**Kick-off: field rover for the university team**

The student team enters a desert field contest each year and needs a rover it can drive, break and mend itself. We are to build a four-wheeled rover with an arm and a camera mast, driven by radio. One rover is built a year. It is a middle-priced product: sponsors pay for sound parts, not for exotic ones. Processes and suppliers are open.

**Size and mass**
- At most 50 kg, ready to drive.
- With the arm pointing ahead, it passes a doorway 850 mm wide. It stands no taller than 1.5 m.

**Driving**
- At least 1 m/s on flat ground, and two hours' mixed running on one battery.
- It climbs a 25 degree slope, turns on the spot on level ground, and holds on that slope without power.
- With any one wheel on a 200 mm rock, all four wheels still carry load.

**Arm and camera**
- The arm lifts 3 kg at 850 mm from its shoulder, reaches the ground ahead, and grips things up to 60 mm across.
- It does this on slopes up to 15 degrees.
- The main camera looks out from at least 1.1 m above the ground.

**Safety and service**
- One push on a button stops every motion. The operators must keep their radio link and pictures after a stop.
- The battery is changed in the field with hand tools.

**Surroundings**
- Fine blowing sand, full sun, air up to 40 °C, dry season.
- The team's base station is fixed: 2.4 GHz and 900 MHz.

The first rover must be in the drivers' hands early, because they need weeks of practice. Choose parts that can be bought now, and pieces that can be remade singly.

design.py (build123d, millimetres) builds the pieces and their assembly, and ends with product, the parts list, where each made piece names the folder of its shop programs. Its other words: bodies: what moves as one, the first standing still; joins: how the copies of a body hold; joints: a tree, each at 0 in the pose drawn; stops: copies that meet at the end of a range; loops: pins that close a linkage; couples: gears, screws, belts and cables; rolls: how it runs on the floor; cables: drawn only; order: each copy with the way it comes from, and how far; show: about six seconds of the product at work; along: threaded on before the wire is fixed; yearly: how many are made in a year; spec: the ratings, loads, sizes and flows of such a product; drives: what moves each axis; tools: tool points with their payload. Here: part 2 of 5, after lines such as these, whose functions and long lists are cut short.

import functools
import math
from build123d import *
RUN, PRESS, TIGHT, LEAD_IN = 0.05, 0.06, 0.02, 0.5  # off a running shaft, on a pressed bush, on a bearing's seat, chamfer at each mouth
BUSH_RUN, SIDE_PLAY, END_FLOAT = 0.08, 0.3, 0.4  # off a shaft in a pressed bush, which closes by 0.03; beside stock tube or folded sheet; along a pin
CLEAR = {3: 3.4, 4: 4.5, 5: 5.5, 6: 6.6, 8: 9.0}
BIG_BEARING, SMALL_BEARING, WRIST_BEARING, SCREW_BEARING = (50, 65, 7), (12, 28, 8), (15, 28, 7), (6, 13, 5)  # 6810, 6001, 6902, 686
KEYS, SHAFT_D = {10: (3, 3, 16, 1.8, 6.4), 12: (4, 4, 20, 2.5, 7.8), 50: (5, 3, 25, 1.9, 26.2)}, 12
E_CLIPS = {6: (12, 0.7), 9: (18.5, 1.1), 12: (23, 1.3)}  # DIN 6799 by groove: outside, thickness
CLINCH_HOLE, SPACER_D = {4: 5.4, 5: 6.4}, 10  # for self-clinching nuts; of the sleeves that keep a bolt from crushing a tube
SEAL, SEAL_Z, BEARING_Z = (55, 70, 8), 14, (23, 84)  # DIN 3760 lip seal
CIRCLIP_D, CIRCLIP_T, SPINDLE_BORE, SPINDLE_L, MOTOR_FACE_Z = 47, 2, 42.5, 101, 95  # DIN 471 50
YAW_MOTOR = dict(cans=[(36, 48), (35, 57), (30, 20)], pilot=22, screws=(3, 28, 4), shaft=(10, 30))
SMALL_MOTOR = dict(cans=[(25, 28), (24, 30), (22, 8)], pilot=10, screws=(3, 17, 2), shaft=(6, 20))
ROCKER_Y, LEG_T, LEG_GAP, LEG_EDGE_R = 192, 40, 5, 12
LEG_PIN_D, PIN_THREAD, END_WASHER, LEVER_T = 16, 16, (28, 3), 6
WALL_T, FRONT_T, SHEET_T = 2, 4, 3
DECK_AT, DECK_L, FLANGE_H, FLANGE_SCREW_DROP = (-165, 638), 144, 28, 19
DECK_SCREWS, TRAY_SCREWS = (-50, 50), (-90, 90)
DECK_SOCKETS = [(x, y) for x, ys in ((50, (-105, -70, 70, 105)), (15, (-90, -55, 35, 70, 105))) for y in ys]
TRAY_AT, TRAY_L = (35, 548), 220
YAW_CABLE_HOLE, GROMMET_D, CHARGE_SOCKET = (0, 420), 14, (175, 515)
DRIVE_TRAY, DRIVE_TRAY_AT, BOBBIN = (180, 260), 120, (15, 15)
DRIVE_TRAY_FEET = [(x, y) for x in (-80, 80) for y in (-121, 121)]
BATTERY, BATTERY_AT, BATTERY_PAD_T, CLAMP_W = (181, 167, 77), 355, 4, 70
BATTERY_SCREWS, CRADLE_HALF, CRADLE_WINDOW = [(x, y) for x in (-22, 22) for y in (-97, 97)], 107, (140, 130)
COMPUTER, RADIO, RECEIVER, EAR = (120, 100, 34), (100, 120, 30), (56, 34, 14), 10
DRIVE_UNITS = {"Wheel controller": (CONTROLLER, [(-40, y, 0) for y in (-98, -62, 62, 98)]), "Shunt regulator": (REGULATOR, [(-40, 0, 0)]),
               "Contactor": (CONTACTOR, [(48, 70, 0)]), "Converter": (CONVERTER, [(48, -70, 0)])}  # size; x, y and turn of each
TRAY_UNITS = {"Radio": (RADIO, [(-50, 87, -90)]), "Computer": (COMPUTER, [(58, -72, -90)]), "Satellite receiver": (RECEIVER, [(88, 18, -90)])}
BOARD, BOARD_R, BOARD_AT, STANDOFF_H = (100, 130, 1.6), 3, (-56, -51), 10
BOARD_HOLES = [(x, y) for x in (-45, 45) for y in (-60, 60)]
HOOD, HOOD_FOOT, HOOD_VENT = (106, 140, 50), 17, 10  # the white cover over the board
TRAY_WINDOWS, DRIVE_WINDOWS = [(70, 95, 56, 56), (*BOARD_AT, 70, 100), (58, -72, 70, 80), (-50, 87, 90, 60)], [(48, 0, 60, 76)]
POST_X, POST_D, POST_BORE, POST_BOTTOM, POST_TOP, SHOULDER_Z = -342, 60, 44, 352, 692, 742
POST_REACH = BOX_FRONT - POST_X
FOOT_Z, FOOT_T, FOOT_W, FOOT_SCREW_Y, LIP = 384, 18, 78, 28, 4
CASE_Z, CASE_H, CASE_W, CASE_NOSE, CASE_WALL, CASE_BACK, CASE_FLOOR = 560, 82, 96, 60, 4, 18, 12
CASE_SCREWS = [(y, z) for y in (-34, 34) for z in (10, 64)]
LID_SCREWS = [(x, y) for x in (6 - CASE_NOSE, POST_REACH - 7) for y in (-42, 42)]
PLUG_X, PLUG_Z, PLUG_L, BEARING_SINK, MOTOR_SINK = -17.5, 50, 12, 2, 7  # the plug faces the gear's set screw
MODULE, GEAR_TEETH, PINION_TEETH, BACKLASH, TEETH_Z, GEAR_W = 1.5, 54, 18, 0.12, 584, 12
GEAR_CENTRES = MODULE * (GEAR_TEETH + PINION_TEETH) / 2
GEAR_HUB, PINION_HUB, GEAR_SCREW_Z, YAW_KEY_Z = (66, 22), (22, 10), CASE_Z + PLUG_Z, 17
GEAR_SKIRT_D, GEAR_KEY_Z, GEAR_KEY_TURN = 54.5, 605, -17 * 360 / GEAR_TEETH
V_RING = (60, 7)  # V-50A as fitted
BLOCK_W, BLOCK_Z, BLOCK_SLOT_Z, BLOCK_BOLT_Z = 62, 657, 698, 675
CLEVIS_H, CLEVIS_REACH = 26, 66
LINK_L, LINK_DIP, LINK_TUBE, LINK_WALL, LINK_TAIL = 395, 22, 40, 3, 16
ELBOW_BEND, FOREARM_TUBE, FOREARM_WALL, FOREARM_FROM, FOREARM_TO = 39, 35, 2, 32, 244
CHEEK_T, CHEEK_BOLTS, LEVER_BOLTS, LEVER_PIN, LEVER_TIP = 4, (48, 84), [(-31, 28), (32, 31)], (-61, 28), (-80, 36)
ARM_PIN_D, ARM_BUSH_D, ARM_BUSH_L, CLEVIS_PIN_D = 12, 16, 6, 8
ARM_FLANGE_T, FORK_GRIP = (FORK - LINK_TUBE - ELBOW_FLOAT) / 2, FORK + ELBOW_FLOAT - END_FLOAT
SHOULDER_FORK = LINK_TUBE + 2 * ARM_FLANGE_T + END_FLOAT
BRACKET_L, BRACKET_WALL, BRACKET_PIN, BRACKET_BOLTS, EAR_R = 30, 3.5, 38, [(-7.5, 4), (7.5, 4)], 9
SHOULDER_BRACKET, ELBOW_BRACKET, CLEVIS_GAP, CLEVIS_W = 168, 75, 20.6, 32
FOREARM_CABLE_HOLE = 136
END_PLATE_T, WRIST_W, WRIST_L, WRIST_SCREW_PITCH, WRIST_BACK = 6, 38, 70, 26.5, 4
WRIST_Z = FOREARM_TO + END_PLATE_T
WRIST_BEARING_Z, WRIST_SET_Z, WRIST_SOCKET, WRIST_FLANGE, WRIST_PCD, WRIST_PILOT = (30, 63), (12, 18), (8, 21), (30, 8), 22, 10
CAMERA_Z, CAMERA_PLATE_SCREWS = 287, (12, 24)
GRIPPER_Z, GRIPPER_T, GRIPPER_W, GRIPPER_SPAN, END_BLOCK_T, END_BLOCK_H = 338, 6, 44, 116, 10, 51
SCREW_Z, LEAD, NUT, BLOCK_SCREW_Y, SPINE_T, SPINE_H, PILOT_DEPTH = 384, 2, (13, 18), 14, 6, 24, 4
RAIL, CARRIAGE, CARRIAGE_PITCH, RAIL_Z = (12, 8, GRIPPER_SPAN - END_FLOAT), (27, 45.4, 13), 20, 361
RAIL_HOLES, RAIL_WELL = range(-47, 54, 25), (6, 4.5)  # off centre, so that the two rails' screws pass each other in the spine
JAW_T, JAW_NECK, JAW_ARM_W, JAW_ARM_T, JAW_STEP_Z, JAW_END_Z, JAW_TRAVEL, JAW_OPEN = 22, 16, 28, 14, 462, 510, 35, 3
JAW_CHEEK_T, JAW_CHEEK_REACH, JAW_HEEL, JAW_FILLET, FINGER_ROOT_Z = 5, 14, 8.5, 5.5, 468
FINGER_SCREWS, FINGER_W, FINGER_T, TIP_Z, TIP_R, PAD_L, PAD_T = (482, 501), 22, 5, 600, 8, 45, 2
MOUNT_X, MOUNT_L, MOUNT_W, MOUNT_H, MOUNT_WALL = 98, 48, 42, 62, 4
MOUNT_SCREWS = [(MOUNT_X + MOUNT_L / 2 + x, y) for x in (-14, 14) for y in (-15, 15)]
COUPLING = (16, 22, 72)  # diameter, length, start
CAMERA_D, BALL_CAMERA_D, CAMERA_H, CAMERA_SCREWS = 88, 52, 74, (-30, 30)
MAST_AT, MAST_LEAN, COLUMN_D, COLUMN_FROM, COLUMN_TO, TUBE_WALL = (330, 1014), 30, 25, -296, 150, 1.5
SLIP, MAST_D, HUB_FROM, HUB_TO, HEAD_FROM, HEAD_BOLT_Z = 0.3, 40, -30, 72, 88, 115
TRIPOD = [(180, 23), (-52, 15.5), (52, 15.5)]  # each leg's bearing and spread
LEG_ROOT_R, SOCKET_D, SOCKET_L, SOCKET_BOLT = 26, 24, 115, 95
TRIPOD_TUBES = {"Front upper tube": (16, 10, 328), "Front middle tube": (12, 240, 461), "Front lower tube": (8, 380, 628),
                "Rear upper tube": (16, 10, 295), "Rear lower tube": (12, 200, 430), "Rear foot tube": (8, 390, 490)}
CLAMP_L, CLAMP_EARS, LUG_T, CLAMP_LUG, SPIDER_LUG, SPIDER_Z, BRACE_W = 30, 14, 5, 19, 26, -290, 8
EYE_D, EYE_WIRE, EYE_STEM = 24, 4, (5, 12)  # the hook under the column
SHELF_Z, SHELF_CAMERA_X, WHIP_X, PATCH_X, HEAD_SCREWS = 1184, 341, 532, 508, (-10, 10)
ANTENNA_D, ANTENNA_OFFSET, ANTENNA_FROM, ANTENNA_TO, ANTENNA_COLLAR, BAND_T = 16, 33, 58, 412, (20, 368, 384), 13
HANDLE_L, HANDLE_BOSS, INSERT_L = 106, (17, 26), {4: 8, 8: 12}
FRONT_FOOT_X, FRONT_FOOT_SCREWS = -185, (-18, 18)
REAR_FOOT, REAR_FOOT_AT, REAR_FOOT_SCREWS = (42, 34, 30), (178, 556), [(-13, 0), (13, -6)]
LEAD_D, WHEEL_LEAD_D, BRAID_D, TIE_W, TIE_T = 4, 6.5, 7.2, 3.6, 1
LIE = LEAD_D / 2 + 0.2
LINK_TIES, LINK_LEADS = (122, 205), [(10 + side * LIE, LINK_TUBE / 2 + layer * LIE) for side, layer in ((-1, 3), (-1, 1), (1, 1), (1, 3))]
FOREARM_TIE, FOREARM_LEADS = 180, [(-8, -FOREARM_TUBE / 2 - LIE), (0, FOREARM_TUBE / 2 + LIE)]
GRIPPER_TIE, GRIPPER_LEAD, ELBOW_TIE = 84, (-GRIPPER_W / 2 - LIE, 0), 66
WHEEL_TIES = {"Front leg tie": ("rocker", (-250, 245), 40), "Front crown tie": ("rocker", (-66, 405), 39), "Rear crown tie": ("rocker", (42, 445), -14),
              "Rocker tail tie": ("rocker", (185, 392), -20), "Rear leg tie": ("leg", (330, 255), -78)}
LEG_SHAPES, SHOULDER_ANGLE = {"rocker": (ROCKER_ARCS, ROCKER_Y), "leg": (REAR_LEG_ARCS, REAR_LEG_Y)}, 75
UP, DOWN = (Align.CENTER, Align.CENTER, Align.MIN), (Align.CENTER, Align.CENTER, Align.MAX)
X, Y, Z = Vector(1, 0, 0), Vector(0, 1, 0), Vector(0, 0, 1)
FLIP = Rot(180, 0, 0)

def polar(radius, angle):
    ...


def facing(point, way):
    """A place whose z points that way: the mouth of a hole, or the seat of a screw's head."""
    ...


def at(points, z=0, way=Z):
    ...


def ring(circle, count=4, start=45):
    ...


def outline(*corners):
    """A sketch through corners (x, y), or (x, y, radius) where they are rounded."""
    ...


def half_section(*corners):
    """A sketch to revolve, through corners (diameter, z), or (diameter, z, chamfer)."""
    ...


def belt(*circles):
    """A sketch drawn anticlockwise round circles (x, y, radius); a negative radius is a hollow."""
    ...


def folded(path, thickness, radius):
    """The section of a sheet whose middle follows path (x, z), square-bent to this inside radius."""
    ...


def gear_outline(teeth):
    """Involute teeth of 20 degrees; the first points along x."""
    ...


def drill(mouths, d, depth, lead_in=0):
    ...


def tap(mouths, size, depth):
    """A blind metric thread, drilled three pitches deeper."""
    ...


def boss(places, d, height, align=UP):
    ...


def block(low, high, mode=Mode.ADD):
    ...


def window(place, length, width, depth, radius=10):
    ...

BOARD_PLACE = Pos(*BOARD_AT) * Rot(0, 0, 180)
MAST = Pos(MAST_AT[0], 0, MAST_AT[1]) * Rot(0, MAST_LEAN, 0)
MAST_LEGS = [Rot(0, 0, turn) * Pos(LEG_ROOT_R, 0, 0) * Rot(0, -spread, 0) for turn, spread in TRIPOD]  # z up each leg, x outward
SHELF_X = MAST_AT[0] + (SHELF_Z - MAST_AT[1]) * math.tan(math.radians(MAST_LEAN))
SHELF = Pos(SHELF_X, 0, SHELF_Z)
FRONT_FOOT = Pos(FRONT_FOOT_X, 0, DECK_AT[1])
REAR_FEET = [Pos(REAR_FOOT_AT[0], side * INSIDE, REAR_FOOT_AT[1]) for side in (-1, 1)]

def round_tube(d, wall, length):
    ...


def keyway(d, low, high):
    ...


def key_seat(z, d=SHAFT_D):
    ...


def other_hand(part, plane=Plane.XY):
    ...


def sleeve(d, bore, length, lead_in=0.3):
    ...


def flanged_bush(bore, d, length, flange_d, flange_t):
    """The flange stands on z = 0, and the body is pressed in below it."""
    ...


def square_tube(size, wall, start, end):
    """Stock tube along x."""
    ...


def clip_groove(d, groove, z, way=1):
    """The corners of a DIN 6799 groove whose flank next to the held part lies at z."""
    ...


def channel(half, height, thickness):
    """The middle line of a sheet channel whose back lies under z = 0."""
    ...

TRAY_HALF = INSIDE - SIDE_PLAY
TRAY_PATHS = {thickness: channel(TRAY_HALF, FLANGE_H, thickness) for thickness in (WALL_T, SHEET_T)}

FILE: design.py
ACROSS = Rot(0, 0, 90)  # the folded trays are drawn with their section across the box


def across(places):
    return [ACROSS.inverse() * p for p in places]


def flange_nuts(screws, thickness):
    """The places on the inside of a channel's flanges."""
    return [facing((x, side * (TRAY_HALF - thickness), -FLANGE_SCREW_DROP), -side * Y) for x in screws for side in (-1, 1)]


def shelf_channel(length, screws, thickness):
    with BuildPart() as tray:
        extrude(folded(TRAY_PATHS[thickness], thickness, thickness + 1), length / 2, both=True)
        drill(across(flange_nuts(screws, thickness)), CLINCH_HOLE[4], thickness)
    return tray.part


DECK_FOOT_SCREWS = [(FRONT_FOOT_X - DECK_AT[0], y) for y in FRONT_FOOT_SCREWS]


def make_deck():
    with BuildPart() as deck:
        add(shelf_channel(DECK_L, DECK_SCREWS, SHEET_T))
        drill(across(at(DECK_SOCKETS)), 12.3, SHEET_T)
        drill(across(at(DECK_FOOT_SCREWS)), CLINCH_HOLE[4], SHEET_T)
    return deck.part


def unit_places(spots):
    return [Pos(x, y) * Rot(0, 0, turn) for x, y, turn in spots]


def unit_screws(units):
    return [tuple((place * Pos(way * (size[0] - EAR) / 2, 0)).position)[:2] for size, spots in units.values() for place in unit_places(spots)
            for way in (-1, 1)]


HOOD_SCREW_Y = (HOOD[1] + HOOD_FOOT) / 2
HOOD_SCREWS = [(BOARD_AT[0], BOARD_AT[1] + way * HOOD_SCREW_Y) for way in (-1, 1)]


def make_upper_tray():
    """It carries radio, computer, receiver and arm board"""
    with BuildPart() as tray:
        add(shelf_channel(TRAY_L, TRAY_SCREWS, WALL_T))
        for x, y, length, width in TRAY_WINDOWS:
            window(*across([Pos(x, y)]), length, width, WALL_T)
        drill(across(at(unit_screws(TRAY_UNITS) + HOOD_SCREWS)), CLINCH_HOLE[4], WALL_T)
        drill(across([BOARD_PLACE * p for p in at(BOARD_HOLES)]), 4.2, WALL_T)
    return tray.part


def make_board_cover():
    """It keeps sun, sand and rain off the arm board. The leads leave by its open front, and air passes under its back."""
    length, half, height = HOOD[0], HOOD[1] / 2, HOOD[2]
    side = [(half + HOOD_FOOT, 0), (half + HOOD_FOOT, SHEET_T), (half, SHEET_T, 1), (half, height, 4)]
    with BuildPart() as cover:
        extrude(Plane.YZ * outline(*side, *[(-c[0], *c[1:]) for c in side[::-1]]), length / 2, both=True)
        block((-length / 2, WALL_T - half, 0), (length / 2 - WALL_T, half - WALL_T, height - WALL_T), Mode.SUBTRACT)
        block((0, WALL_T - half, 0), (length / 2, half - WALL_T, HOOD_VENT), Mode.SUBTRACT)
        drill(at([(0, -HOOD_SCREW_Y), (0, HOOD_SCREW_Y)], SHEET_T), CLEAR[4], SHEET_T)
    return cover.part


def make_drive_tray():
    """It carries the power parts, on rubber bobbins"""
    with BuildPart() as tray:
        with BuildSketch():
            RectangleRounded(*DRIVE_TRAY, 8)
        extrude(amount=-WALL_T)
        for x, y, length, width in DRIVE_WINDOWS:
            window(Pos(x, y), length, width, WALL_T)
        drill(at(DRIVE_TRAY_FEET), CLEAR[4], WALL_T)
        drill(at(unit_screws(DRIVE_UNITS)), CLINCH_HOLE[4], WALL_T)
    return tray.part


CRADLE_PATH = [(x, -z) for x, z in channel(BATTERY[0] / 2 + 2 * WALL_T + SIDE_PLAY, 22, WALL_T)]
CLAMP_HALF, CLAMP_TOP = BATTERY[1] / 2 + 1.5 * WALL_T, BATTERY[2] + BATTERY_PAD_T + WALL_T / 2
CLAMP_PATH = [(-CRADLE_HALF, WALL_T / 2), (-CLAMP_HALF, WALL_T / 2), (-CLAMP_HALF, CLAMP_TOP), (CLAMP_HALF, CLAMP_TOP), (CLAMP_HALF, WALL_T / 2),
              (CRADLE_HALF, WALL_T / 2)]


def make_battery_cradle():
    """Its lips hold the battery fore and aft, and it slides out with it once four screws under the floor are undone"""
    with BuildPart() as cradle:
        extrude(folded(CRADLE_PATH, WALL_T, WALL_T), CRADLE_HALF, both=True)
        window(Pos(0, 0, WALL_T), *CRADLE_WINDOW, WALL_T)
        drill(at(BATTERY_SCREWS, WALL_T), CLEAR[5], WALL_T)
    return cradle.part


def make_battery_clamp():
    """It presses the battery down through a foam pad"""
    with BuildPart() as clamp:
        extrude(folded(CLAMP_PATH, WALL_T, WALL_T), CLAMP_W / 2, both=True)
        drill(across(at(BATTERY_SCREWS, WALL_T)), CLINCH_HOLE[5], WALL_T)
    return clamp.part


def make_battery_pad():
    with BuildPart() as pad:
        with BuildSketch():
            RectangleRounded(CLAMP_W, BATTERY[1] - 10, 3)
        extrude(amount=1.5 * BATTERY_PAD_T)  # a third of it is squeezed
    return pad.part


def make_arm_board():
    """Microcontroller, five H-bridges and the 5 V supply, under a conformal coat"""
    with BuildPart() as board:
        with BuildSketch():
            RectangleRounded(*BOARD[:2], BOARD_R)
        extrude(amount=BOARD[2])
        drill(at(BOARD_HOLES, BOARD[2]), 3.2, BOARD[2])
    return board.part


# ---------------------------------------------------------------- arm base
POST_BEARING_Z = (FOOT_Z + LIP, CASE_Z + BEARING_SINK)
POST_BOLT_Z = (POST_BOTTOM + CLEVIS_H / 2, BLOCK_BOLT_Z)
GEAR_TURN, SKIRT_L = Rot(0, 0, GEAR_KEY_TURN), TEETH_Z - POST_BEARING_Z[1] - BIG_BEARING[2]


def make_post():
    """Drawn with the gear's key seat toward +x."""
    d, low, high = BIG_BEARING[0], POST_BEARING_Z[0] + BIG_BEARING[2], POST_BEARING_Z[1]
    slip, seat, seat_end = d - RUN, d + TIGHT, high + BIG_BEARING[2]
    with BuildPart() as post:
        revolve(half_section((POST_BORE, POST_BOTTOM, LEAD_IN), (slip, POST_BOTTOM, LEAD_IN), (slip, FOOT_Z), (seat, FOOT_Z + 1), (seat, low),
                             (d + 4, low), (d + 4, low + 3), (POST_D, low + 3, LEAD_IN), (POST_D, high - 3, LEAD_IN), (d + 4, high - 3), (d + 4, high),
                             (seat, high), (seat, seat_end - 1), (slip, seat_end), (slip, POST_TOP, LEAD_IN), (POST_BORE, POST_TOP, LEAD_IN)), Axis.Z)
        drill([GEAR_TURN.inverse() * facing((0, -d / 2, z), -Y) for z in POST_BOLT_Z], 6.1, d)
        key_seat(GEAR_KEY_Z, d)
    return post.part


def make_foot_block():
    """The post's lower bearing stands on its lip."""
    with BuildPart() as foot:
        half = FOOT_W / 2
        with BuildSketch():
            Circle(half)
            Rectangle(POST_REACH, FOOT_W, align=(Align.MIN, Align.CENTER))
            with Locations((60, 0)):
                RectangleRounded(36, FOOT_W - 16, 8, mode=Mode.SUBTRACT)
        extrude(amount=FOOT_T)
        drill([Pos(0, 0, FOOT_T)], BIG_BEARING[1] - TIGHT, FOOT_T - LIP, LEAD_IN)
        drill([Pos(0, 0, FOOT_T)], BIG_BEARING[1] - 3, FOOT_T)
        tap([facing((POST_REACH, y, FOOT_T / 2), X) for y in (-FOOT_SCREW_Y, FOOT_SCREW_Y)], 6, 14)
    return foot.part


# A hex key reaches the pinion's set screw through this hole, which a screw then shuts
KEY_HOLE = facing((GEAR_CENTRES, CASE_W / 2, TEETH_Z - CASE_Z - PINION_HUB[1] / 2), Y)


def case_outline():
    return outline((-CASE_NOSE, -CASE_W / 2, 5), (POST_REACH, -CASE_W / 2), (POST_REACH, CASE_W / 2), (-CASE_NOSE, CASE_W / 2, 5))


def make_gear_case():
    """It stands out from the front of the box, and holds the post's upper bearing and the yaw drive."""
    size, circle, count = YAW_MOTOR["screws"]
    front, back, half, motor = CASE_WALL - CASE_NOSE, POST_REACH - CASE_BACK, CASE_W / 2 - CASE_WALL, Pos(GEAR_CENTRES, 0)
    with BuildPart() as case:
        extrude(case_outline(), CASE_H)
        extrude(Pos(0, 0, CASE_FLOOR) * outline((front, -half, 22), (back, -half, 22), (back, half, 22), (front, half, 22)), CASE_H, mode=Mode.SUBTRACT)
        drill([FLIP], BIG_BEARING[1] - TIGHT, BEARING_SINK + BIG_BEARING[2], LEAD_IN)
        drill([FLIP], BIG_BEARING[1] - 3, CASE_FLOOR)
        drill([motor * FLIP], YAW_MOTOR["cans"][0][0] + 1, MOTOR_SINK)
        drill([motor * FLIP], YAW_MOTOR["pilot"], CASE_FLOOR)
        drill([motor * p for p in at(ring(circle, count), CASE_FLOOR)], CLEAR[size], CASE_FLOOR)
        tap(at(LID_SCREWS, CASE_H), 4, 9)
        tap([facing((POST_REACH, y, z), X) for y, z in CASE_SCREWS], 6, 14)
        drill([facing((PLUG_X, -CASE_W / 2, PLUG_Z), -Y)], 16, CASE_WALL)
        drill([KEY_HOLE], 6, CASE_WALL)
    return case.part


def make_case_lid():
    """Bedded on liquid gasket; the post's V-ring runs on it."""
    with BuildPart() as lid:
        extrude(case_outline(), SHEET_T)
        drill([Pos(0, 0, SHEET_T)], BIG_BEARING[0] + 1, SHEET_T)
        drill(at(LID_SCREWS, SHEET_T), CLEAR[4], SHEET_T)
    return lid.part


def make_yaw_gear():
    """54 teeth, module 1.5; keyed, with a set screw on the key. Its skirt stands on the upper bearing's inner ring"""
    (hub_d, hub_l), bore = GEAR_HUB, BIG_BEARING[0]
    top = GEAR_W + hub_l
    with BuildPart() as gear:
        extrude(gear_outline(GEAR_TEETH), GEAR_W)
        revolve(half_section((0, -SKIRT_L), (GEAR_SKIRT_D, -SKIRT_L, 0.3), (GEAR_SKIRT_D, GEAR_W), (hub_d, GEAR_W), (hub_d, top, LEAD_IN), (0, top)), Axis.Z)
        drill([Pos(0, 0, top), Pos(0, 0, -SKIRT_L) * FLIP], bore, top + SKIRT_L, LEAD_IN)
        keyway(bore, -SKIRT_L, top)
        drill([facing((hub_d / 2, 0, GEAR_SCREW_Z - TEETH_Z), X)], 6, hub_d / 2)
    return gear.part


def make_yaw_pinion():
    """18 teeth, module 1.5; keyed, with a set screw on the key"""
    hub_d, hub_l = PINION_HUB
    with BuildPart() as pinion:
        extrude(gear_outline(PINION_TEETH), GEAR_W + 1)
        revolve(half_section((0, -hub_l), (hub_d, -hub_l, LEAD_IN), (hub_d, 0), (0, 0)), Axis.Z)
        drill([Pos(0, 0, GEAR_W + 1), Pos(0, 0, -hub_l) * FLIP], YAW_MOTOR["shaft"][0], GEAR_W + hub_l, LEAD_IN)
        keyway(YAW_MOTOR["shaft"][0], -hub_l, GEAR_W + 1)
        drill([facing((hub_d / 2, 0, -hub_l / 2), X)], 4, hub_d / 2)
    return pinion.part


def make_actuator_foot():
    """It turns with the post, and takes the shoulder actuator's rod."""
    half, tip, ear = BLOCK_W / 2, -CLEVIS_REACH - CLEVIS_H / 2, CLEVIS_W / 2
    with BuildPart() as foot:
        extrude(outline((half, -half, 18), (half, half, 18), (-half - 4, half, 8), (-half - 4, ear, 6), (tip, ear), (tip, CLEVIS_GAP / 2),
                        (tip + 30, CLEVIS_GAP / 2, 6), (tip + 30, -CLEVIS_GAP / 2, 6), (tip, -CLEVIS_GAP / 2), (tip, -ear), (-half - 4, -ear, 6),
                        (-half - 4, -half, 8)), CLEVIS_H)
        drill([Pos(0, 0, CLEVIS_H)], BIG_BEARING[0], CLEVIS_H, LEAD_IN)
        drill([facing((0, -half, CLEVIS_H / 2), -Y)], 6.1, BLOCK_W)
        drill([facing((-CLEVIS_REACH, -ear, CLEVIS_H / 2), -Y)], CLEVIS_PIN_D, CLEVIS_W, LEAD_IN)
    return foot.part


def make_shoulder_block():
    """Drawn about the shoulder pin, which runs along z; y is up."""
    half, low = BLOCK_W / 2, BLOCK_Z - SHOULDER_Z
    with BuildPart() as shoulder:
        extrude(outline((-half, low), (half, low), (half, half + 4, 24), (-half, half + 4, 24)), half, both=True)
        block((-half, BLOCK_SLOT_Z - SHOULDER_Z, -SHOULDER_FORK / 2), (half, BLOCK_W, SHOULDER_FORK / 2), Mode.SUBTRACT)
        drill([facing((0, low, 0), -Y)], BIG_BEARING[0], POST_TOP - BLOCK_Z, LEAD_IN)
        drill([Pos(0, 0, half)], ARM_PIN_D, BLOCK_W, LEAD_IN)
        drill([Pos(0, BLOCK_BOLT_Z - SHOULDER_Z, half)], 6.1, BLOCK_W)
    return shoulder.part


# ---------------------------------------------------------------- arm links
BRACKETS = [Pos(SHOULDER_BRACKET, 0) * FLIP, Pos(ELBOW_BRACKET, 0)]
BRACKET_HALF = LINK_TUBE / 2 + SIDE_PLAY + BRACKET_WALL


def make_upper_link():
    with BuildPart() as link:
        add(square_tube(LINK_TUBE, LINK_WALL, -LINK_TAIL, LINK_L + LINK_TAIL))
        drill(at([(0, 0), (LINK_L, 0)], LINK_TUBE / 2), ARM_BUSH_D, LINK_TUBE)
        drill(at([tuple((place * Pos(*p)).position)[:2] for place in BRACKETS for p in BRACKET_BOLTS], LINK_TUBE / 2), SPACER_D, LINK_TUBE)
    return link.part


def make_link_sleeve():
    """A bracket's bolt clamps on its ends, and leaves the tube unsqueezed"""
    return sleeve(SPACER_D - RUN, CLEAR[5], LINK_TUBE + 2 * SIDE_PLAY)


def make_arm_bush():
    return flanged_bush(ARM_PIN_D, ARM_BUSH_D, ARM_BUSH_L, 22, ARM_FLANGE_T)


def bracket_section():
    seat, back, top, inner = LINK_TUBE / 2, LINK_TUBE / 2 + 6, BRACKET_PIN + EAR_R, BRACKET_HALF - BRACKET_WALL
    side = [(inner, seat, 4.2), (inner, -5), (BRACKET_HALF, -5), (BRACKET_HALF, back, 3), (CLEVIS_W / 2, back, 4.2), (CLEVIS_W / 2, top), (CLEVIS_GAP / 2, top),
            (CLEVIS_GAP / 2, back, 4.2)]
    return outline(*side, *[(-c[0], *c[1:]) for c in side[::-1]])


def bracket_outline():
    half, top = BRACKET_L / 2, BRACKET_PIN + EAR_R
    return outline((-half, -5), (half, -5), (half, top, 14), (-half, top, 14))


def make_actuator_bracket():
    """A saddle on the upper link, with a fork for an actuator's eye."""
    with BuildPart() as bracket:
        extrude(Plane.ZY * bracket_section(), BRACKET_L / 2, both=True)
        extrude(bracket_outline(), BRACKET_HALF, both=True, mode=Mode.INTERSECT)
        drill([Pos(0, BRACKET_PIN, CLEVIS_W / 2)], CLEVIS_PIN_D, CLEVIS_W, LEAD_IN)
        drill(at(BRACKET_BOLTS, BRACKET_HALF), CLEAR[5], 2 * BRACKET_HALF)
    return bracket.part


def headed_pin(d, play, grip, groove):
    """Its head stands on z = 0, and an E-clip follows the grip."""
    shank, head_d, end = d - play, 5 * d / 3, -grip - END_FLOAT - E_CLIPS[groove][1] - 3
    with BuildPart() as pin:
        revolve(half_section((0, 3), (round(head_d), 3, 1), (round(head_d), 0), (shank, 0), *clip_groove(shank, groove, -grip - END_FLOAT, -1),
                             (shank, end, LEAD_IN), (0, end)), Axis.Z)
    return pin.part


def make_shoulder_pin():
    return headed_pin(ARM_PIN_D, BUSH_RUN, BLOCK_W, 9)


def make_elbow_pin():
    return headed_pin(ARM_PIN_D, BUSH_RUN, FORK_GRIP + 2 * CHEEK_T, 9)


def make_clevis_pin():
    return headed_pin(CLEVIS_PIN_D, RUN, CLEVIS_W, 6)


def make_lever_pin():
    return headed_pin(CLEVIS_PIN_D, RUN, FORK_GRIP, 6)


CHEEK_ARCS = [(0, 0, 27), (CHEEK_BOLTS[1], 0, FOREARM_TUBE / 2), (*LEVER_BOLTS[1], 11), (*LEVER_BOLTS[0], 14)]


def make_elbow_cheek():
    with BuildPart() as cheek:
        extrude(belt(*CHEEK_ARCS), CHEEK_T / 2, both=True)
        drill([Pos(0, 0, CHEEK_T)], ARM_PIN_D, 2 * CHEEK_T)
        drill(at([(x, 0) for x in CHEEK_BOLTS], CHEEK_T), CLEAR[5], 2 * CHEEK_T)
        drill(at(LEVER_BOLTS, CHEEK_T), CLEAR[6], 2 * CHEEK_T)
    return cheek.part


def make_cheek_packer():
    with BuildPart() as packer:
        extrude(belt(*[(x, 0, FOREARM_TUBE / 2 - 3) for x in CHEEK_BOLTS]), CHEEK_T / 2, both=True)
        drill(at([(x, 0) for x in CHEEK_BOLTS], CHEEK_T), CLEAR[5], 2 * CHEEK_T)
    return packer.part


def make_elbow_lever():
    """It arches round the upper link's end to the elbow actuator's eye."""
    with BuildPart() as lever:
        extrude(belt((*LEVER_TIP, 10), (*LEVER_PIN, 12), (*LEVER_BOLTS[0], 8), (0, 0, -28), (*LEVER_BOLTS[1], 8), (-25, 32, 16)), LEVER_T / 2, both=True)
        drill(at([LEVER_PIN], LEVER_T), CLEVIS_PIN_D, 2 * LEVER_T)
        drill(at(LEVER_BOLTS, LEVER_T), 6, 2 * LEVER_T)
    return lever.part


def make_forearm():
    with BuildPart() as forearm:
        add(square_tube(FOREARM_TUBE, FOREARM_WALL, FOREARM_FROM, FOREARM_TO))
        drill(at([(x, 0) for x in CHEEK_BOLTS], FOREARM_TUBE / 2), SPACER_D, FOREARM_TUBE)
        drill([facing((FOREARM_CABLE_HOLE, -FOREARM_TUBE / 2, 0), -Y)], GROMMET_D, FOREARM_WALL)
    return forearm.part


def make_forearm_sleeve():
    """It takes a cheek bolt's clamping force across the tube"""
    return sleeve(SPACER_D - RUN, CLEAR[5], FOREARM_TUBE)


# ---------------------------------------------------------------- wrist and gripper
WRIST_SCREWS = [(x * WRIST_SCREW_PITCH / 2, y * WRIST_SCREW_PITCH / 2) for x in (-1, 1) for y in (-1, 1)]


def wrist_plate(thickness, bore, holes):
    with BuildPart() as plate:
        with BuildSketch():
            RectangleRounded(WRIST_W, WRIST_W, 3)
        extrude(amount=thickness)
        drill([Pos(0, 0, thickness)], bore, thickness)
        drill(at(WRIST_SCREWS, thickness), holes, thickness)
    return plate.part


def make_forearm_end():
    return wrist_plate(END_PLATE_T, SMALL_MOTOR["cans"][0][0] + 0.5, 4)


def make_bearing_retainer():
    return wrist_plate(SHEET_T, WRIST_BEARING[1] - 4, CLEAR[4])


def make_wrist_housing():
    size, circle, count = SMALL_MOTOR["screws"]
    with BuildPart() as housing:
        add(wrist_plate(WRIST_L, SMALL_MOTOR["pilot"], CLEAR[4]))
        drill([Pos(0, 0, WRIST_L)], WRIST_BEARING[1], WRIST_L - WRIST_BEARING_Z[0], LEAD_IN)
        drill([Pos(0, 0, WRIST_L)], WRIST_BEARING[1] - 4, WRIST_L - WRIST_BACK)
        drill(at(ring(circle, count, 0), WRIST_BACK), CLEAR[size], WRIST_BACK)
        drill([facing((0, WRIST_W / 2, z), Y) for z in CAMERA_PLATE_SCREWS], 4, WRIST_W / 2)
        drill([facing((0, -WRIST_W / 2, z), -Y) for z in WRIST_SET_Z], CLEAR[4], WRIST_W / 2)  # the set screws go in here
    return housing.part


def make_wrist_spacer():
    return sleeve(WRIST_BEARING[1] - 0.1, WRIST_BEARING[1] - 4, WRIST_BEARING_Z[1] - WRIST_BEARING_Z[0] - WRIST_BEARING[2])


def make_wrist_shaft():
    """Two set screws hold the gearmotor's flat in its socket, and its flange takes the gripper"""
    d, face, (start, end), pilot = WRIST_BEARING[0], GRIPPER_Z - WRIST_Z, WRIST_SOCKET, WRIST_PILOT - RUN
    neck = face - WRIST_FLANGE[1]
    with BuildPart() as shaft:
        revolve(half_section((0, face + 3), (pilot, face + 3, LEAD_IN), (pilot, face), (WRIST_FLANGE[0], face), (WRIST_FLANGE[0], neck), (d + 2, neck),
                             (d + 2, WRIST_L), (d, WRIST_L), *clip_groove(d, 12, WRIST_BEARING_Z[0], -1), (d, start, LEAD_IN), (0, start)), Axis.Z)
        drill([Pos(0, 0, start) * FLIP], SMALL_MOTOR["shaft"][0], end - start)
        drill([Pos(0, 0, start) * FLIP], SMALL_MOTOR["shaft"][0] - 0.2, end - start + 1.5)
        drill([facing((0, -d / 2, z), -Y) for z in WRIST_SET_Z], 4, d / 2)
        drill(at(ring(WRIST_PCD), face), 4, WRIST_FLANGE[1])
    return shaft.part


def make_camera_plate():
    """Drawn about the camera's axis; x runs along the forearm."""
    screws = [(WRIST_Z + z - CAMERA_Z, 0) for z in CAMERA_PLATE_SCREWS]
    with BuildPart() as plate:
        extrude(belt((screws[0][0], 0, 12), (0, CAMERA_SCREWS[0], 12), (0, CAMERA_SCREWS[1], 12)), SHEET_T)
        drill(at([(0, y) for y in CAMERA_SCREWS], SHEET_T), CLEAR[4], SHEET_T)
        with Locations(*at(screws, SHEET_T)):
            CounterSinkHole(CLEAR[4] / 2, 4.5, counter_sink_angle=90)
    return plate.part


END_BLOCK_X = (GRIPPER_SPAN + END_BLOCK_T) / 2
END_BLOCK_SCREWS = [(x, y) for x in (END_BLOCK_X, -END_BLOCK_X) for y in (-BLOCK_SCREW_Y, BLOCK_SCREW_Y)]
SCREW_H = SCREW_Z - GRIPPER_Z - GRIPPER_T
RAIL_SEAT = Plane((SPINE_T / 2, RAIL_Z - SCREW_Z, 0), x_dir=Z, z_dir=X).location  # in a jaw's frame; x runs along the rail, z off the spine
CARRIAGE_HOLES = [(x * CARRIAGE_PITCH / 2, y * CARRIAGE_PITCH / 2) for x in (-1, 1) for y in (-1, 1)]


def make_gripper_base():
    """A plate with a spine, which carries a jaw's rail on each side."""
    with BuildPart() as base:
        with BuildSketch():
            RectangleRounded(GRIPPER_SPAN + 2 * END_BLOCK_T + 4, GRIPPER_W, 3)
        extrude(amount=GRIPPER_T)
        block((-RAIL[2] / 2, -SPINE_T / 2, GRIPPER_T), (RAIL[2] / 2, SPINE_T / 2, GRIPPER_T + SPINE_H))
        drill([FLIP], WRIST_PILOT, PILOT_DEPTH, LEAD_IN)
        drill(at(ring(WRIST_PCD) + END_BLOCK_SCREWS, GRIPPER_T), CLEAR[4], GRIPPER_T)
        drill([facing((way * x, SPINE_T / 2, RAIL_Z - GRIPPER_Z), Y) for x in RAIL_HOLES for way in (-1, 1)], 3, SPINE_T)
    return base.part


def make_end_block():
    """It carries one end of the lead screw, and stops a jaw; z = 0 faces the jaws, y runs to the tips."""
    _, seat, width = SCREW_BEARING
    side = [(GRIPPER_W / 2, -SCREW_H), (GRIPPER_W / 2, BLOCK_SCREW_Y - SCREW_H, 6), (seat - 2, END_BLOCK_H - SCREW_H, 6)]
    with BuildPart() as end:
        extrude(outline(*side, *[(-c[0], *c[1:]) for c in side[::-1]]), -END_BLOCK_T)
        drill([Pos()], seat - TIGHT / 2, width, 0.3)
        drill([Pos()], seat - 2, END_BLOCK_T)
        tap([facing((y, -SCREW_H, -END_BLOCK_T / 2), -Y) for _, y in END_BLOCK_SCREWS[:2]], 4, 8.2)
    return end.part


JAW_FACE, TANG_Z = 1, PAD_T + FINGER_T  # from the plane where the pads meet
JAW_CHEEK_X = SPINE_T / 2 + CARRIAGE[2]


def jaw_outline():
    """From the side: the cheek that lies on the carriage, the nut's block, the arm and the finger's tang."""
    step, end, back, foot = JAW_STEP_Z - SCREW_Z, JAW_END_Z - SCREW_Z, JAW_FACE + JAW_T, RAIL_Z - SCREW_Z - CARRIAGE[0] / 2
    return Plane.YZ * outline((foot, -JAW_CHEEK_REACH, 3), (JAW_HEEL, -JAW_CHEEK_REACH, 6), (JAW_HEEL, JAW_FACE, JAW_FILLET), (step, JAW_FACE),
                              (step, TANG_Z, JAW_FILLET), (end, TANG_Z), (end, JAW_FACE + JAW_ARM_T, 2), (JAW_NECK, JAW_FACE + JAW_ARM_T, JAW_FILLET),
                              (JAW_NECK, back, 2), (foot, back, 3))


def make_jaw():
    """Drawn about the lead screw, which runs along z; y runs to the tip."""
    half, side, back, far = JAW_ARM_W / 2, JAW_CHEEK_X + JAW_CHEEK_T, JAW_FACE + JAW_T, JAW_END_Z - SCREW_Z
    with BuildPart() as jaw:
        extrude(Pos(-half, 0, 0) * jaw_outline(), half + side, dir=X)
        block((-half, -far, -far), (JAW_CHEEK_X, -JAW_HEEL, back), Mode.SUBTRACT)
        block((-half, -far, -far), (JAW_CHEEK_X, far, JAW_FACE), Mode.SUBTRACT)
        block((half, JAW_NECK + JAW_FILLET + 1, 0), (side, far, back), Mode.SUBTRACT)
        drill([Pos(0, 0, back)], NUT[0], NUT[1], LEAD_IN)
        drill([Pos(0, 0, back)], 9, JAW_T)
        drill([RAIL_SEAT * p for p in at(CARRIAGE_HOLES, CARRIAGE[2] + JAW_CHEEK_T)], CLEAR[3], JAW_CHEEK_T)
        drill(at([(0, z - SCREW_Z) for z in FINGER_SCREWS], back), CLEAR[4], JAW_T)
    return jaw.part


def make_finger():
    root, tip = FINGER_ROOT_Z - SCREW_Z, TIP_Z - SCREW_Z
    with BuildPart() as finger:
        extrude(outline((-FINGER_W / 2, root, 2), (FINGER_W / 2, root, 2), (FINGER_W / 2, tip - PAD_L, 50), (TIP_R, tip, 5), (-TIP_R, tip, 5),
                        (-FINGER_W / 2, tip - PAD_L, 50)), FINGER_T)
        drill(at([(0, z - SCREW_Z) for z in FINGER_SCREWS], FINGER_T), 4, FINGER_T)
    return finger.part


def make_finger_pad():
    with BuildPart() as pad:
        with BuildSketch():
            RectangleRounded(2 * TIP_R, PAD_L, 5)
        extrude(amount=PAD_T)
    return pad.part


def make_motor_plate():
    """It lies on the gripper's base, and carries the motor mount."""
    start, end = END_BLOCK_X - 12, MOUNT_X + MOUNT_L
    with BuildPart() as plate:
        extrude(outline((start, -GRIPPER_W / 2, 3), (end, -GRIPPER_W / 2, 3), (end, GRIPPER_W / 2, 3), (start, GRIPPER_W / 2, 3)), SHEET_T)
        drill(at(END_BLOCK_SCREWS[:2] + MOUNT_SCREWS, SHEET_T), CLEAR[4], SHEET_T)
    return plate.part


def make_motor_mount():
    """The orange cup round the gripper's gearmotor, whose axis is z; y runs to the tips."""
    size, circle, count = SMALL_MOTOR["screws"]
    top, half = GRIPPER_Z - SCREW_Z, MOUNT_W / 2
    with BuildPart() as mount:
        extrude(outline((-half, top, 2), (half, top, 2), (half, top + MOUNT_H, 14), (-half, top + MOUNT_H, 14)), MOUNT_L)
        drill([Pos(0, 0, MOUNT_L)], SMALL_MOTOR["cans"][0][0] + 0.8, MOUNT_L - MOUNT_WALL, 1)
        drill([FLIP], SMALL_MOTOR["pilot"] + SLIP, MOUNT_WALL)
        drill(at(ring(circle, count, 0), MOUNT_WALL), CLEAR[size], MOUNT_WALL)
        drill([facing((y, top, x - MOUNT_X), -Y) for x, y in MOUNT_SCREWS], 5, INSERT_L[4] + 2)
    return mount.part


def make_coupling():
    """Two set screws bear on the flats of gearmotor and lead screw"""
    d, length, _ = COUPLING
    with BuildPart() as coupling:
        add(sleeve(d, SMALL_MOTOR["shaft"][0], length))
        drill([facing((0, d / 2, z), Y) for z in (5, length - 5)], 4, d / 2)
    return coupling.part


# ---------------------------------------------------------------- mast
def make_column():
    with BuildPart() as column:
        add(round_tube(COLUMN_D, TUBE_WALL, COLUMN_TO - COLUMN_FROM))
        drill([facing((0, COLUMN_D / 2, HEAD_BOLT_Z - COLUMN_FROM), Y)], CLEAR[3], COLUMN_D)
    return column.part

def tripod_tube(name):
    """One stage of a tripod leg; the top stage is bolted into the hub."""
    d, top, bottom = TRIPOD_TUBES[name]
    with BuildPart() as tube:
        add(round_tube(d, TUBE_WALL, bottom - top))
        if top < SOCKET_BOLT:
            drill([facing((0, d / 2, bottom - SOCKET_BOLT), Y)], CLEAR[3], d)
    return tube.part


def make_front_upper_tube():
    return tripod_tube("Front upper tube")


def make_front_middle_tube():
    return tripod_tube("Front middle tube")


def make_front_lower_tube():
    return tripod_tube("Front lower tube")


def make_rear_upper_tube():
    return tripod_tube("Rear upper tube")


def make_rear_lower_tube():
    return tripod_tube("Rear lower tube")


def make_rear_foot_tube():
    return tripod_tube("Rear foot tube")


def make_mast_hub():
    """The column slides in it, and the three legs spring from it."""
    tube_d, tube_top, _ = TRIPOD_TUBES["Front upper tube"]
    with BuildSketch() as socket_root:
        Circle(SOCKET_D / 2)
    with BuildSketch() as socket_tip:
        Circle(3)
    with BuildPart() as hub:
        boss([Pos(0, 0, HUB_FROM)], MAST_D, HUB_TO - HUB_FROM)
        for leg in MAST_LEGS:
            with Locations(leg):
                Cylinder(SOCKET_D / 2, SOCKET_L, align=DOWN)
            loft([leg * socket_root.sketch, leg * Pos(-4, 0, 30) * socket_tip.sketch])
        boss([facing((0, 0, 0), X)], *HANDLE_BOSS)
        extrude(Plane.XZ * outline((0, 0), (HANDLE_BOSS[1], 0), (HANDLE_BOSS[1], 9), (0, HANDLE_BOSS[1] + 9)), 6,
                both=True)  # a rib to print the boss on
        drill([Pos(0, 0, HUB_TO)], COLUMN_D + SLIP, HUB_TO - HUB_FROM + 20, 1)
        drill([leg * Pos(0, 0, -SOCKET_L) * FLIP for leg in MAST_LEGS], tube_d + SLIP, SOCKET_L - tube_top + SLIP, 0.8)
        drill([leg * facing((0, SOCKET_D / 2, -SOCKET_BOLT), Y) for leg in MAST_LEGS], CLEAR[3], SOCKET_D)
        drill([leg * facing((0, side * SOCKET_D / 2, -SOCKET_BOLT), side * Y) for leg in MAST_LEGS for side in (-1, 1)], 7.5, 1)
        drill([facing((HANDLE_BOSS[1], 0, 0), X)], 9, MAST_D / 2)
        extrude(Plane.YZ * outline((0, 0), (-3.5, -3), (0, -6.7), (3.5, -3)), HANDLE_BOSS[1],
                mode=Mode.SUBTRACT)  # the hole's roof prints without support
    return hub.part


HANDLE_THREAD = 18


def make_lock_handle():
    """Its M8 tip locks the column in the hub."""
    with BuildPart() as handle:
        revolve(half_section((0, 0), (8, 0, 1), (8, HANDLE_L - 38), (13, HANDLE_L - 33), (13, HANDLE_L - COLUMN_D / 2, 1.5), (0, HANDLE_L - COLUMN_D / 2)),
                Axis.Z)
    return handle.part


def lug(reach, height):
    """A tab along -x with a hole for a brace; it stands on the printer's bed."""
    extrude(Plane.XZ * outline((0, -height / 2), (0, height / 2), (-reach - 5, height / 2, 4), (-reach - 5, -height / 2)), LUG_T / 2, both=True)
    drill([facing((-reach, LUG_T / 2, 0), Y)], CLEAR[3], LUG_T)


def leg_clamp(upper, lower, braced):
    """A slit collar that one screw draws shut on both stages of a leg."""
    r = upper / 2 + 4
    with BuildPart() as clamp:
        Cylinder(r, CLAMP_L)
        block((0, -CLAMP_EARS / 2, -CLAMP_L / 2), (r + 9, CLAMP_EARS / 2, CLAMP_L / 2))
        if braced:
            lug(CLAMP_LUG, CLAMP_L)
        drill([Pos(0, 0, CLAMP_L / 2)], upper + 0.1, CLAMP_L / 2, LEAD_IN)
        drill([Pos(0, 0, CLAMP_L / 2)], lower + 0.1, CLAMP_L)
        block((0, -1, -CLAMP_L), (2 * r + 9, 1, CLAMP_L), Mode.SUBTRACT)
        drill([facing((r + 4, CLAMP_EARS / 2, 0), Y)], CLEAR[3], CLAMP_EARS)
    return clamp.part


def make_leg_clamp():
    return leg_clamp(16, 12, True)


def make_small_clamp():
    return leg_clamp(12, 8, False)


def make_spider():
    """It caps the column's foot, and spreads the three braces."""
    with BuildPart() as tab:
        lug(SPIDER_LUG, 20)
    with BuildPart() as spider:
        Cylinder(COLUMN_D / 2 + 5, 20)
        with Locations(*[Rot(0, 0, turn + 180) for turn, _ in TRIPOD]):
            add(tab.part)
        drill([Pos(0, 0, 10)], COLUMN_D + SLIP, 10 + SPIDER_Z - COLUMN_FROM, LEAD_IN)
        drill([Pos()], CLEAR[EYE_STEM[0]], 10)
    return spider.part


CLAMP_PLACES = [leg * Pos(0, 0, -TRIPOD_TUBES[name][2]) for leg, name in zip(MAST_LEGS, ("Front upper tube", "Rear upper tube", "Rear upper tube"))]
BRACE_EYES = [(Rot(0, 0, turn) * facing((SPIDER_LUG, LUG_T / 2, SPIDER_Z), Y), clamp * facing((-CLAMP_LUG, LUG_T / 2, 0), Y))
              for (turn, _), clamp in zip(TRIPOD, CLAMP_PLACES)]


def brace(eyes):
    length = (eyes[1].position - eyes[0].position).length
    with BuildPart() as strip:
        extrude(belt((0, 0, BRACE_W / 2), (length, 0, BRACE_W / 2)), WALL_T)
        drill(at([(0, 0), (length, 0)], WALL_T), CLEAR[3], WALL_T)
    return strip.part


def make_front_brace():
    return brace(BRACE_EYES[0])


def make_rear_brace():
    return brace(BRACE_EYES[1])


def leg_socket(foot, leg, name):
    d, _, bottom = TRIPOD_TUBES[name]
    drill([foot.inverse() * MAST * leg * Pos(0, 0, 60 - bottom)], d + SLIP, 60)


def make_front_foot():
    with BuildPart() as foot:
        with BuildSketch():
            RectangleRounded(36, 48, 5)
        extrude(amount=5)
        extrude(Plane.XZ * outline((-18, 0), (18, 0), (18, 17), (5, 34, 3), (-18, 17, 3)), 9, both=True)
        leg_socket(FRONT_FOOT, MAST_LEGS[0], "Front lower tube")
        drill(at([(0, y) for y in FRONT_FOOT_SCREWS], 5), CLEAR[4], 5)
    return foot.part


def make_left_foot():
    """It is screwed to the inside of the wall at y = 0."""
    length, depth, height = REAR_FOOT
    with BuildPart() as foot:
        extrude(Pos(0, 0, -height / 2) * outline((-length / 2, 0), (length / 2, 0), (length / 2, depth, 8), (-length / 2, depth, 8)), height)
        leg_socket(REAR_FEET[0], MAST_LEGS[1], "Rear foot tube")
        drill([facing((x, 0, z), -Y) for x, z in REAR_FOOT_SCREWS], 5, INSERT_L[4] + 2)
    return foot.part


def make_right_foot():
    return other_hand(make_left_foot(), Plane.XZ)


def make_mast_head():
    """A sleeve on the column, cut level for the shelf."""
    lean = SHELF.inverse() * MAST
    with BuildPart() as head:
        boss([lean * Pos(0, 0, HEAD_FROM)], MAST_D, 150)
        split(bisect_by=Plane.XY, keep=Keep.BOTTOM)
        drill([lean * Pos(0, 0, HEAD_FROM) * FLIP], COLUMN_D + SLIP, COLUMN_TO - HEAD_FROM + SLIP, 1)
        drill([lean * facing((0, MAST_D / 2, HEAD_BOLT_Z), Y)], CLEAR[3], MAST_D)
        drill([lean * facing((0, side * MAST_D / 2, HEAD_BOLT_Z), side * Y) for side in (-1, 1)], 7.5, 1)
        drill(at([(x, 0) for x in HEAD_SCREWS]), 5, INSERT_L[4] + 2)
    return head.part


BAND_SCREW_X, BAND_HALF = 19, 14


def make_antenna_band():
    """One screw between its two bores draws it shut on column and antenna."""
    with BuildPart() as band:
        with BuildSketch():
            Circle(MAST_D / 2)
            with Locations((ANTENNA_OFFSET / 2, 0)):
                SlotCenterToCenter(ANTENNA_OFFSET, 2 * BAND_HALF)
        extrude(amount=BAND_T)
        drill([Pos(0, 0, BAND_T)], COLUMN_D + 0.1, BAND_T, LEAD_IN)
        drill([Pos(ANTENNA_OFFSET, 0, BAND_T)], ANTENNA_D + 0.1, BAND_T, LEAD_IN)
        block((0, -1, 0), (2 * ANTENNA_OFFSET, 1, BAND_T), Mode.SUBTRACT)
        drill([facing((BAND_SCREW_X, BAND_HALF, BAND_T / 2), Y)], CLEAR[3], 2 * BAND_HALF)
    return band.part


def make_shelf():
    camera, whip = SHELF_CAMERA_X - SHELF_X, WHIP_X - SHELF_X
    antenna = ANTENNA_OFFSET / math.cos(math.radians(MAST_LEAN)) + 1
    with BuildPart() as shelf:
        extrude(belt((camera, 0, CAMERA_D / 2 + 1), (whip, 0, 12)), SHEET_T)
        with BuildSketch():
            with Locations((antenna, 0)):
                SlotOverall(ANTENNA_D + 9, ANTENNA_D + 2)
        extrude(amount=SHEET_T, mode=Mode.SUBTRACT)
        drill(at([(x, 0) for x in HEAD_SCREWS] + [(camera, y) for y in CAMERA_SCREWS], SHEET_T), CLEAR[4], SHEET_T)
        drill([Pos(whip, 0, SHEET_T)], CLEAR[6], SHEET_T)
    return shelf.part


# ---------------------------------------------------------------- standard parts
CAP_HEADS = {3: (5.5, 3, 2.5), 4: (7, 4, 3), 5: (8.5, 5, 4), 6: (10, 6, 5)}  # diameter, height, key
BUTTON_HEADS = {4: (7.6, 2.2, 2.5), 5: (9.5, 2.75, 3), 6: (10.5, 3.3, 4), 8: (14, 4.4, 5)}
NUTS = {3: (5.5, 2.4, 4), 5: (8, 4.7, 6.2), 6: (10, 5.2, 7), 8: (13, 6.8, 9.2), 10: (16, 8.4, 11.4), 12: (18, 10.8, 14.4),
        22: (27, 8, 8)}  # flats, hexagon, with insert
WASHERS = {3: (3.2, 7, 0.5), 4: (4.3, 9, 0.8), 10: (10.5, 20, 2)}  # bore, outside, thickness
CLINCH_BODY = {4: 7.9, 5: 8.7}


def hexagon(flats, z, height, mode=Mode.ADD):
    with BuildSketch(Plane.XY.offset(z)) as six:
        RegularPolygon(flats / 2, 6, major_radius=False)
    extrude(six.sketch, height, mode=mode)


def screw(kind, d, length):
    shank = [(d, -length, 0.1 * d), (0, -length)]
    with BuildPart() as part:
        if kind == "ISO4762":
            head, top, key = CAP_HEADS[d]
            revolve(half_section((0, top), (head, top, 0.1 * d), (head, 0), (d, 0), *shank), Axis.Z)
        elif kind == "ISO7380":
            head, top, key = BUTTON_HEADS[d]
            revolve(half_section((0, top), (1.25 * key, top), (0.9 * head, 0.4 * top), (head, 0.15 * top), (head, 0), (d, 0), *shank), Axis.Z)
        elif kind == "ISO10642":
            top, key = 0, BUTTON_HEADS[d][2]
            revolve(half_section((0, 0), (2.24 * d, 0), (d, -0.62 * d), *shank), Axis.Z)
        else:
            top, key = 0, d / 2
            revolve(half_section((0, 0), (d, 0), *shank), Axis.Z)
        if kind != "ROD":
            hexagon(key, top, -0.45 * d, Mode.SUBTRACT)
    return part.part


def nut(d, flats, height, insert=0):
    with BuildPart() as part:
        hexagon(flats, 0, height)
        if insert:
            boss([Pos()], 0.92 * flats, insert)
        drill([FLIP], d, height + insert)
    return part.part


def e_clip(groove):
    outside, thickness = E_CLIPS[groove]
    with BuildPart() as clip:
        add(round_tube(outside, (outside - groove) / 2, thickness))
        extrude(outline((0, -0.42 * groove), (0.3 * groove, -0.42 * groove), (outside, -groove), (outside, groove), (0.3 * groove, 0.42 * groove),
                        (0, 0.42 * groove)),
                thickness, mode=Mode.SUBTRACT)
    return clip.part


@functools.cache
def standard(name):
    """A standard part by its name, such as ISO4762 M4x12."""
    kind, size = name.split()
    d, length = ([float(n) for n in size.lstrip("M").split("x")] + [0])[:2]
    if kind == "ISO10511":
        return nut(d, *NUTS[d])
    if kind == "ISO4035":
        return nut(d, NUTS[d][0], d / 2)
    if kind == "ISO7089":
        bore, outside, thickness = WASHERS[d]
        return round_tube(outside, (outside - bore) / 2, thickness)
    if kind == "DIN6799":
        return e_clip(d)
    if kind == "STANDOFF":
        return round_tube(d + 1.2, 0.6, length)
    with BuildPart() as part:
        if kind == "ISO2338":
            revolve(half_section((0, 0), (d, 0, 0.4), (d, length, 0.4), (0, length)), Axis.Z)
        elif kind == "CLINCH":
            revolve(half_section((d, -0.9), (CLINCH_HOLE[d], -0.9), (CLINCH_HOLE[d], 0), (CLINCH_BODY[d], 0), (CLINCH_BODY[d], 2), (d, 2)), Axis.Z)
        elif kind == "JACK":
            revolve(half_section((0, -13), (6.5, -13), (6.5, -8), (8, -8), (8, 0), (10, 0), (10, 2), (d, 2), (d, -7), (0, -7)), Axis.Z)
        elif kind == "INSERT":
            revolve(half_section((d, 0), (d + 1, 0), (d + 1, -length), (d, -length)), Axis.Z)
        else:
            add(screw(kind, d, length))
    return part.part


def bearing_ring(size, inner):
    bore, outside, width = size
    parting = bore + 0.32 * (outside - bore)
    return round_tube(parting, (parting - bore) / 2, width) if inner else sleeve(outside, parting + 0.1, width, 0.2)


def make_lip_seal():
    land, seat, width = SEAL
    with BuildPart() as seal:
        revolve(half_section((land + 1, 0), (seat, 0), (seat, width, LEAD_IN), (seat - 3, width), (seat - 3, 2), (land + 4, 2), (land + 4, width - 1),
                             (land + 1, width - 1), (land - 0.2, width - 2.5), (land + 1, width - 4)), Axis.Z)
    return seal.part


def make_circlip():
    with BuildPart() as clip:
        add(round_tube(CIRCLIP_D + 9, 4.5, CIRCLIP_T))
        block((0, -2, 0), (CIRCLIP_D, 2, CIRCLIP_T), Mode.SUBTRACT)
    return clip.part


def make_v_ring():
    """Stretched onto the post, with its lip pressed on the lid at z = 0."""
    (d, height), bore = V_RING, BIG_BEARING[0] - 1.2
    with BuildPart() as seal:
        revolve(half_section((bore, 2), (bore + 2, 2), (d - 1.5, -0.2), (d, 0.4), (bore + 4, 3), (d, 3.5), (d - 3, height), (bore, height)), Axis.Z)
    return seal.part


def parallel_key(shaft_d):
    width, height, length, *_ = KEYS[shaft_d]
    with BuildPart() as key:
        with BuildSketch():
            SlotOverall(length, width)
        extrude(amount=height)
    return key.part


def cable_tie(*circles):
    """An open strap, drawn tight round circles (x, y, radius) or leads (x, y); its two ends meet in its head, on the first."""
    circles = [(*c, LIE)[:3] for c in circles]
    x, y, radius = circles[0]
    with BuildPart() as tie:
        extrude(belt(*[(x, y, r + TIE_T) for x, y, r in circles]), TIE_W / 2, both=True)
        with Locations(Pos(x, y) * Rot(0, 0, math.degrees(math.atan2(y, x))) * Pos(radius + 2, 0)):
            Box(3.6, 4.5, TIE_W + 2)
            Box(8, 0.2, TIE_W + 2, mode=Mode.SUBTRACT)
        extrude(belt(*[(x, y, r + 0.02) for x, y, r in circles]), TIE_W, both=True, mode=Mode.SUBTRACT)
    return tie.part


def tube_corners(size, wall):
    middle = size / 2 - wall - 1
    return [(x * middle, y * middle, wall + 1) for x, y in ((-1, 1), (-1, -1), (1, -1), (1, 1))]


def make_link_tie():
    return cable_tie(LINK_LEADS[0], *tube_corners(LINK_TUBE, LINK_WALL), LINK_LEADS[3])


def make_forearm_tie():
    corners = tube_corners(FOREARM_TUBE, FOREARM_WALL)
    return cable_tie(FOREARM_LEADS[1], *corners[:2], FOREARM_LEADS[0], *corners[2:])


def make_gripper_tie():
    return cable_tie(GRIPPER_LEAD, *[(GRIPPER_W / 2, way * SHEET_T / 2, 0.1) for way in (-1, 1)])


def girth(arcs, point, slope):
    """How far an outline reaches below and above a point, across a tie's width and square to a slope."""
    frame, shape = Pos(*point) * Rot(0, 0, slope), belt(*arcs)
    reach = [v.Y for x in (-TIE_W / 2 - 1, 0, TIE_W / 2 + 1) for v in ((frame.inverse() * shape) & Edge.make_line((x, -60), (x, 60))).vertices()]
    return min(reach), max(reach)


@functools.cache
def leg_girth(tie):
    """The wheel's lead, then the leg's four rounded corners; x is inboard."""
    leg, point, slope = WHEEL_TIES[tie]
    (low, high), x, lie = girth(LEG_SHAPES[leg][0], point, slope), LEG_T / 2 - LEG_EDGE_R, BRAID_D / 2
    corners = [(-x, high - LEG_EDGE_R), (-x, low + LEG_EDGE_R), (x, low + LEG_EDGE_R), (x, high - LEG_EDGE_R)]
    lead = Vector(corners[-1]) + Vector(polar(LEG_EDGE_R + lie, SHOULDER_ANGLE))
    return [(lead.X, lead.Y, lie)] + [(*corner, LEG_EDGE_R) for corner in corners]


def wheel_tie(tie):
    return cable_tie(*leg_girth(tie))


CHEEK_GIRTH = girth(CHEEK_ARCS, (ELBOW_TIE, 0), 0)
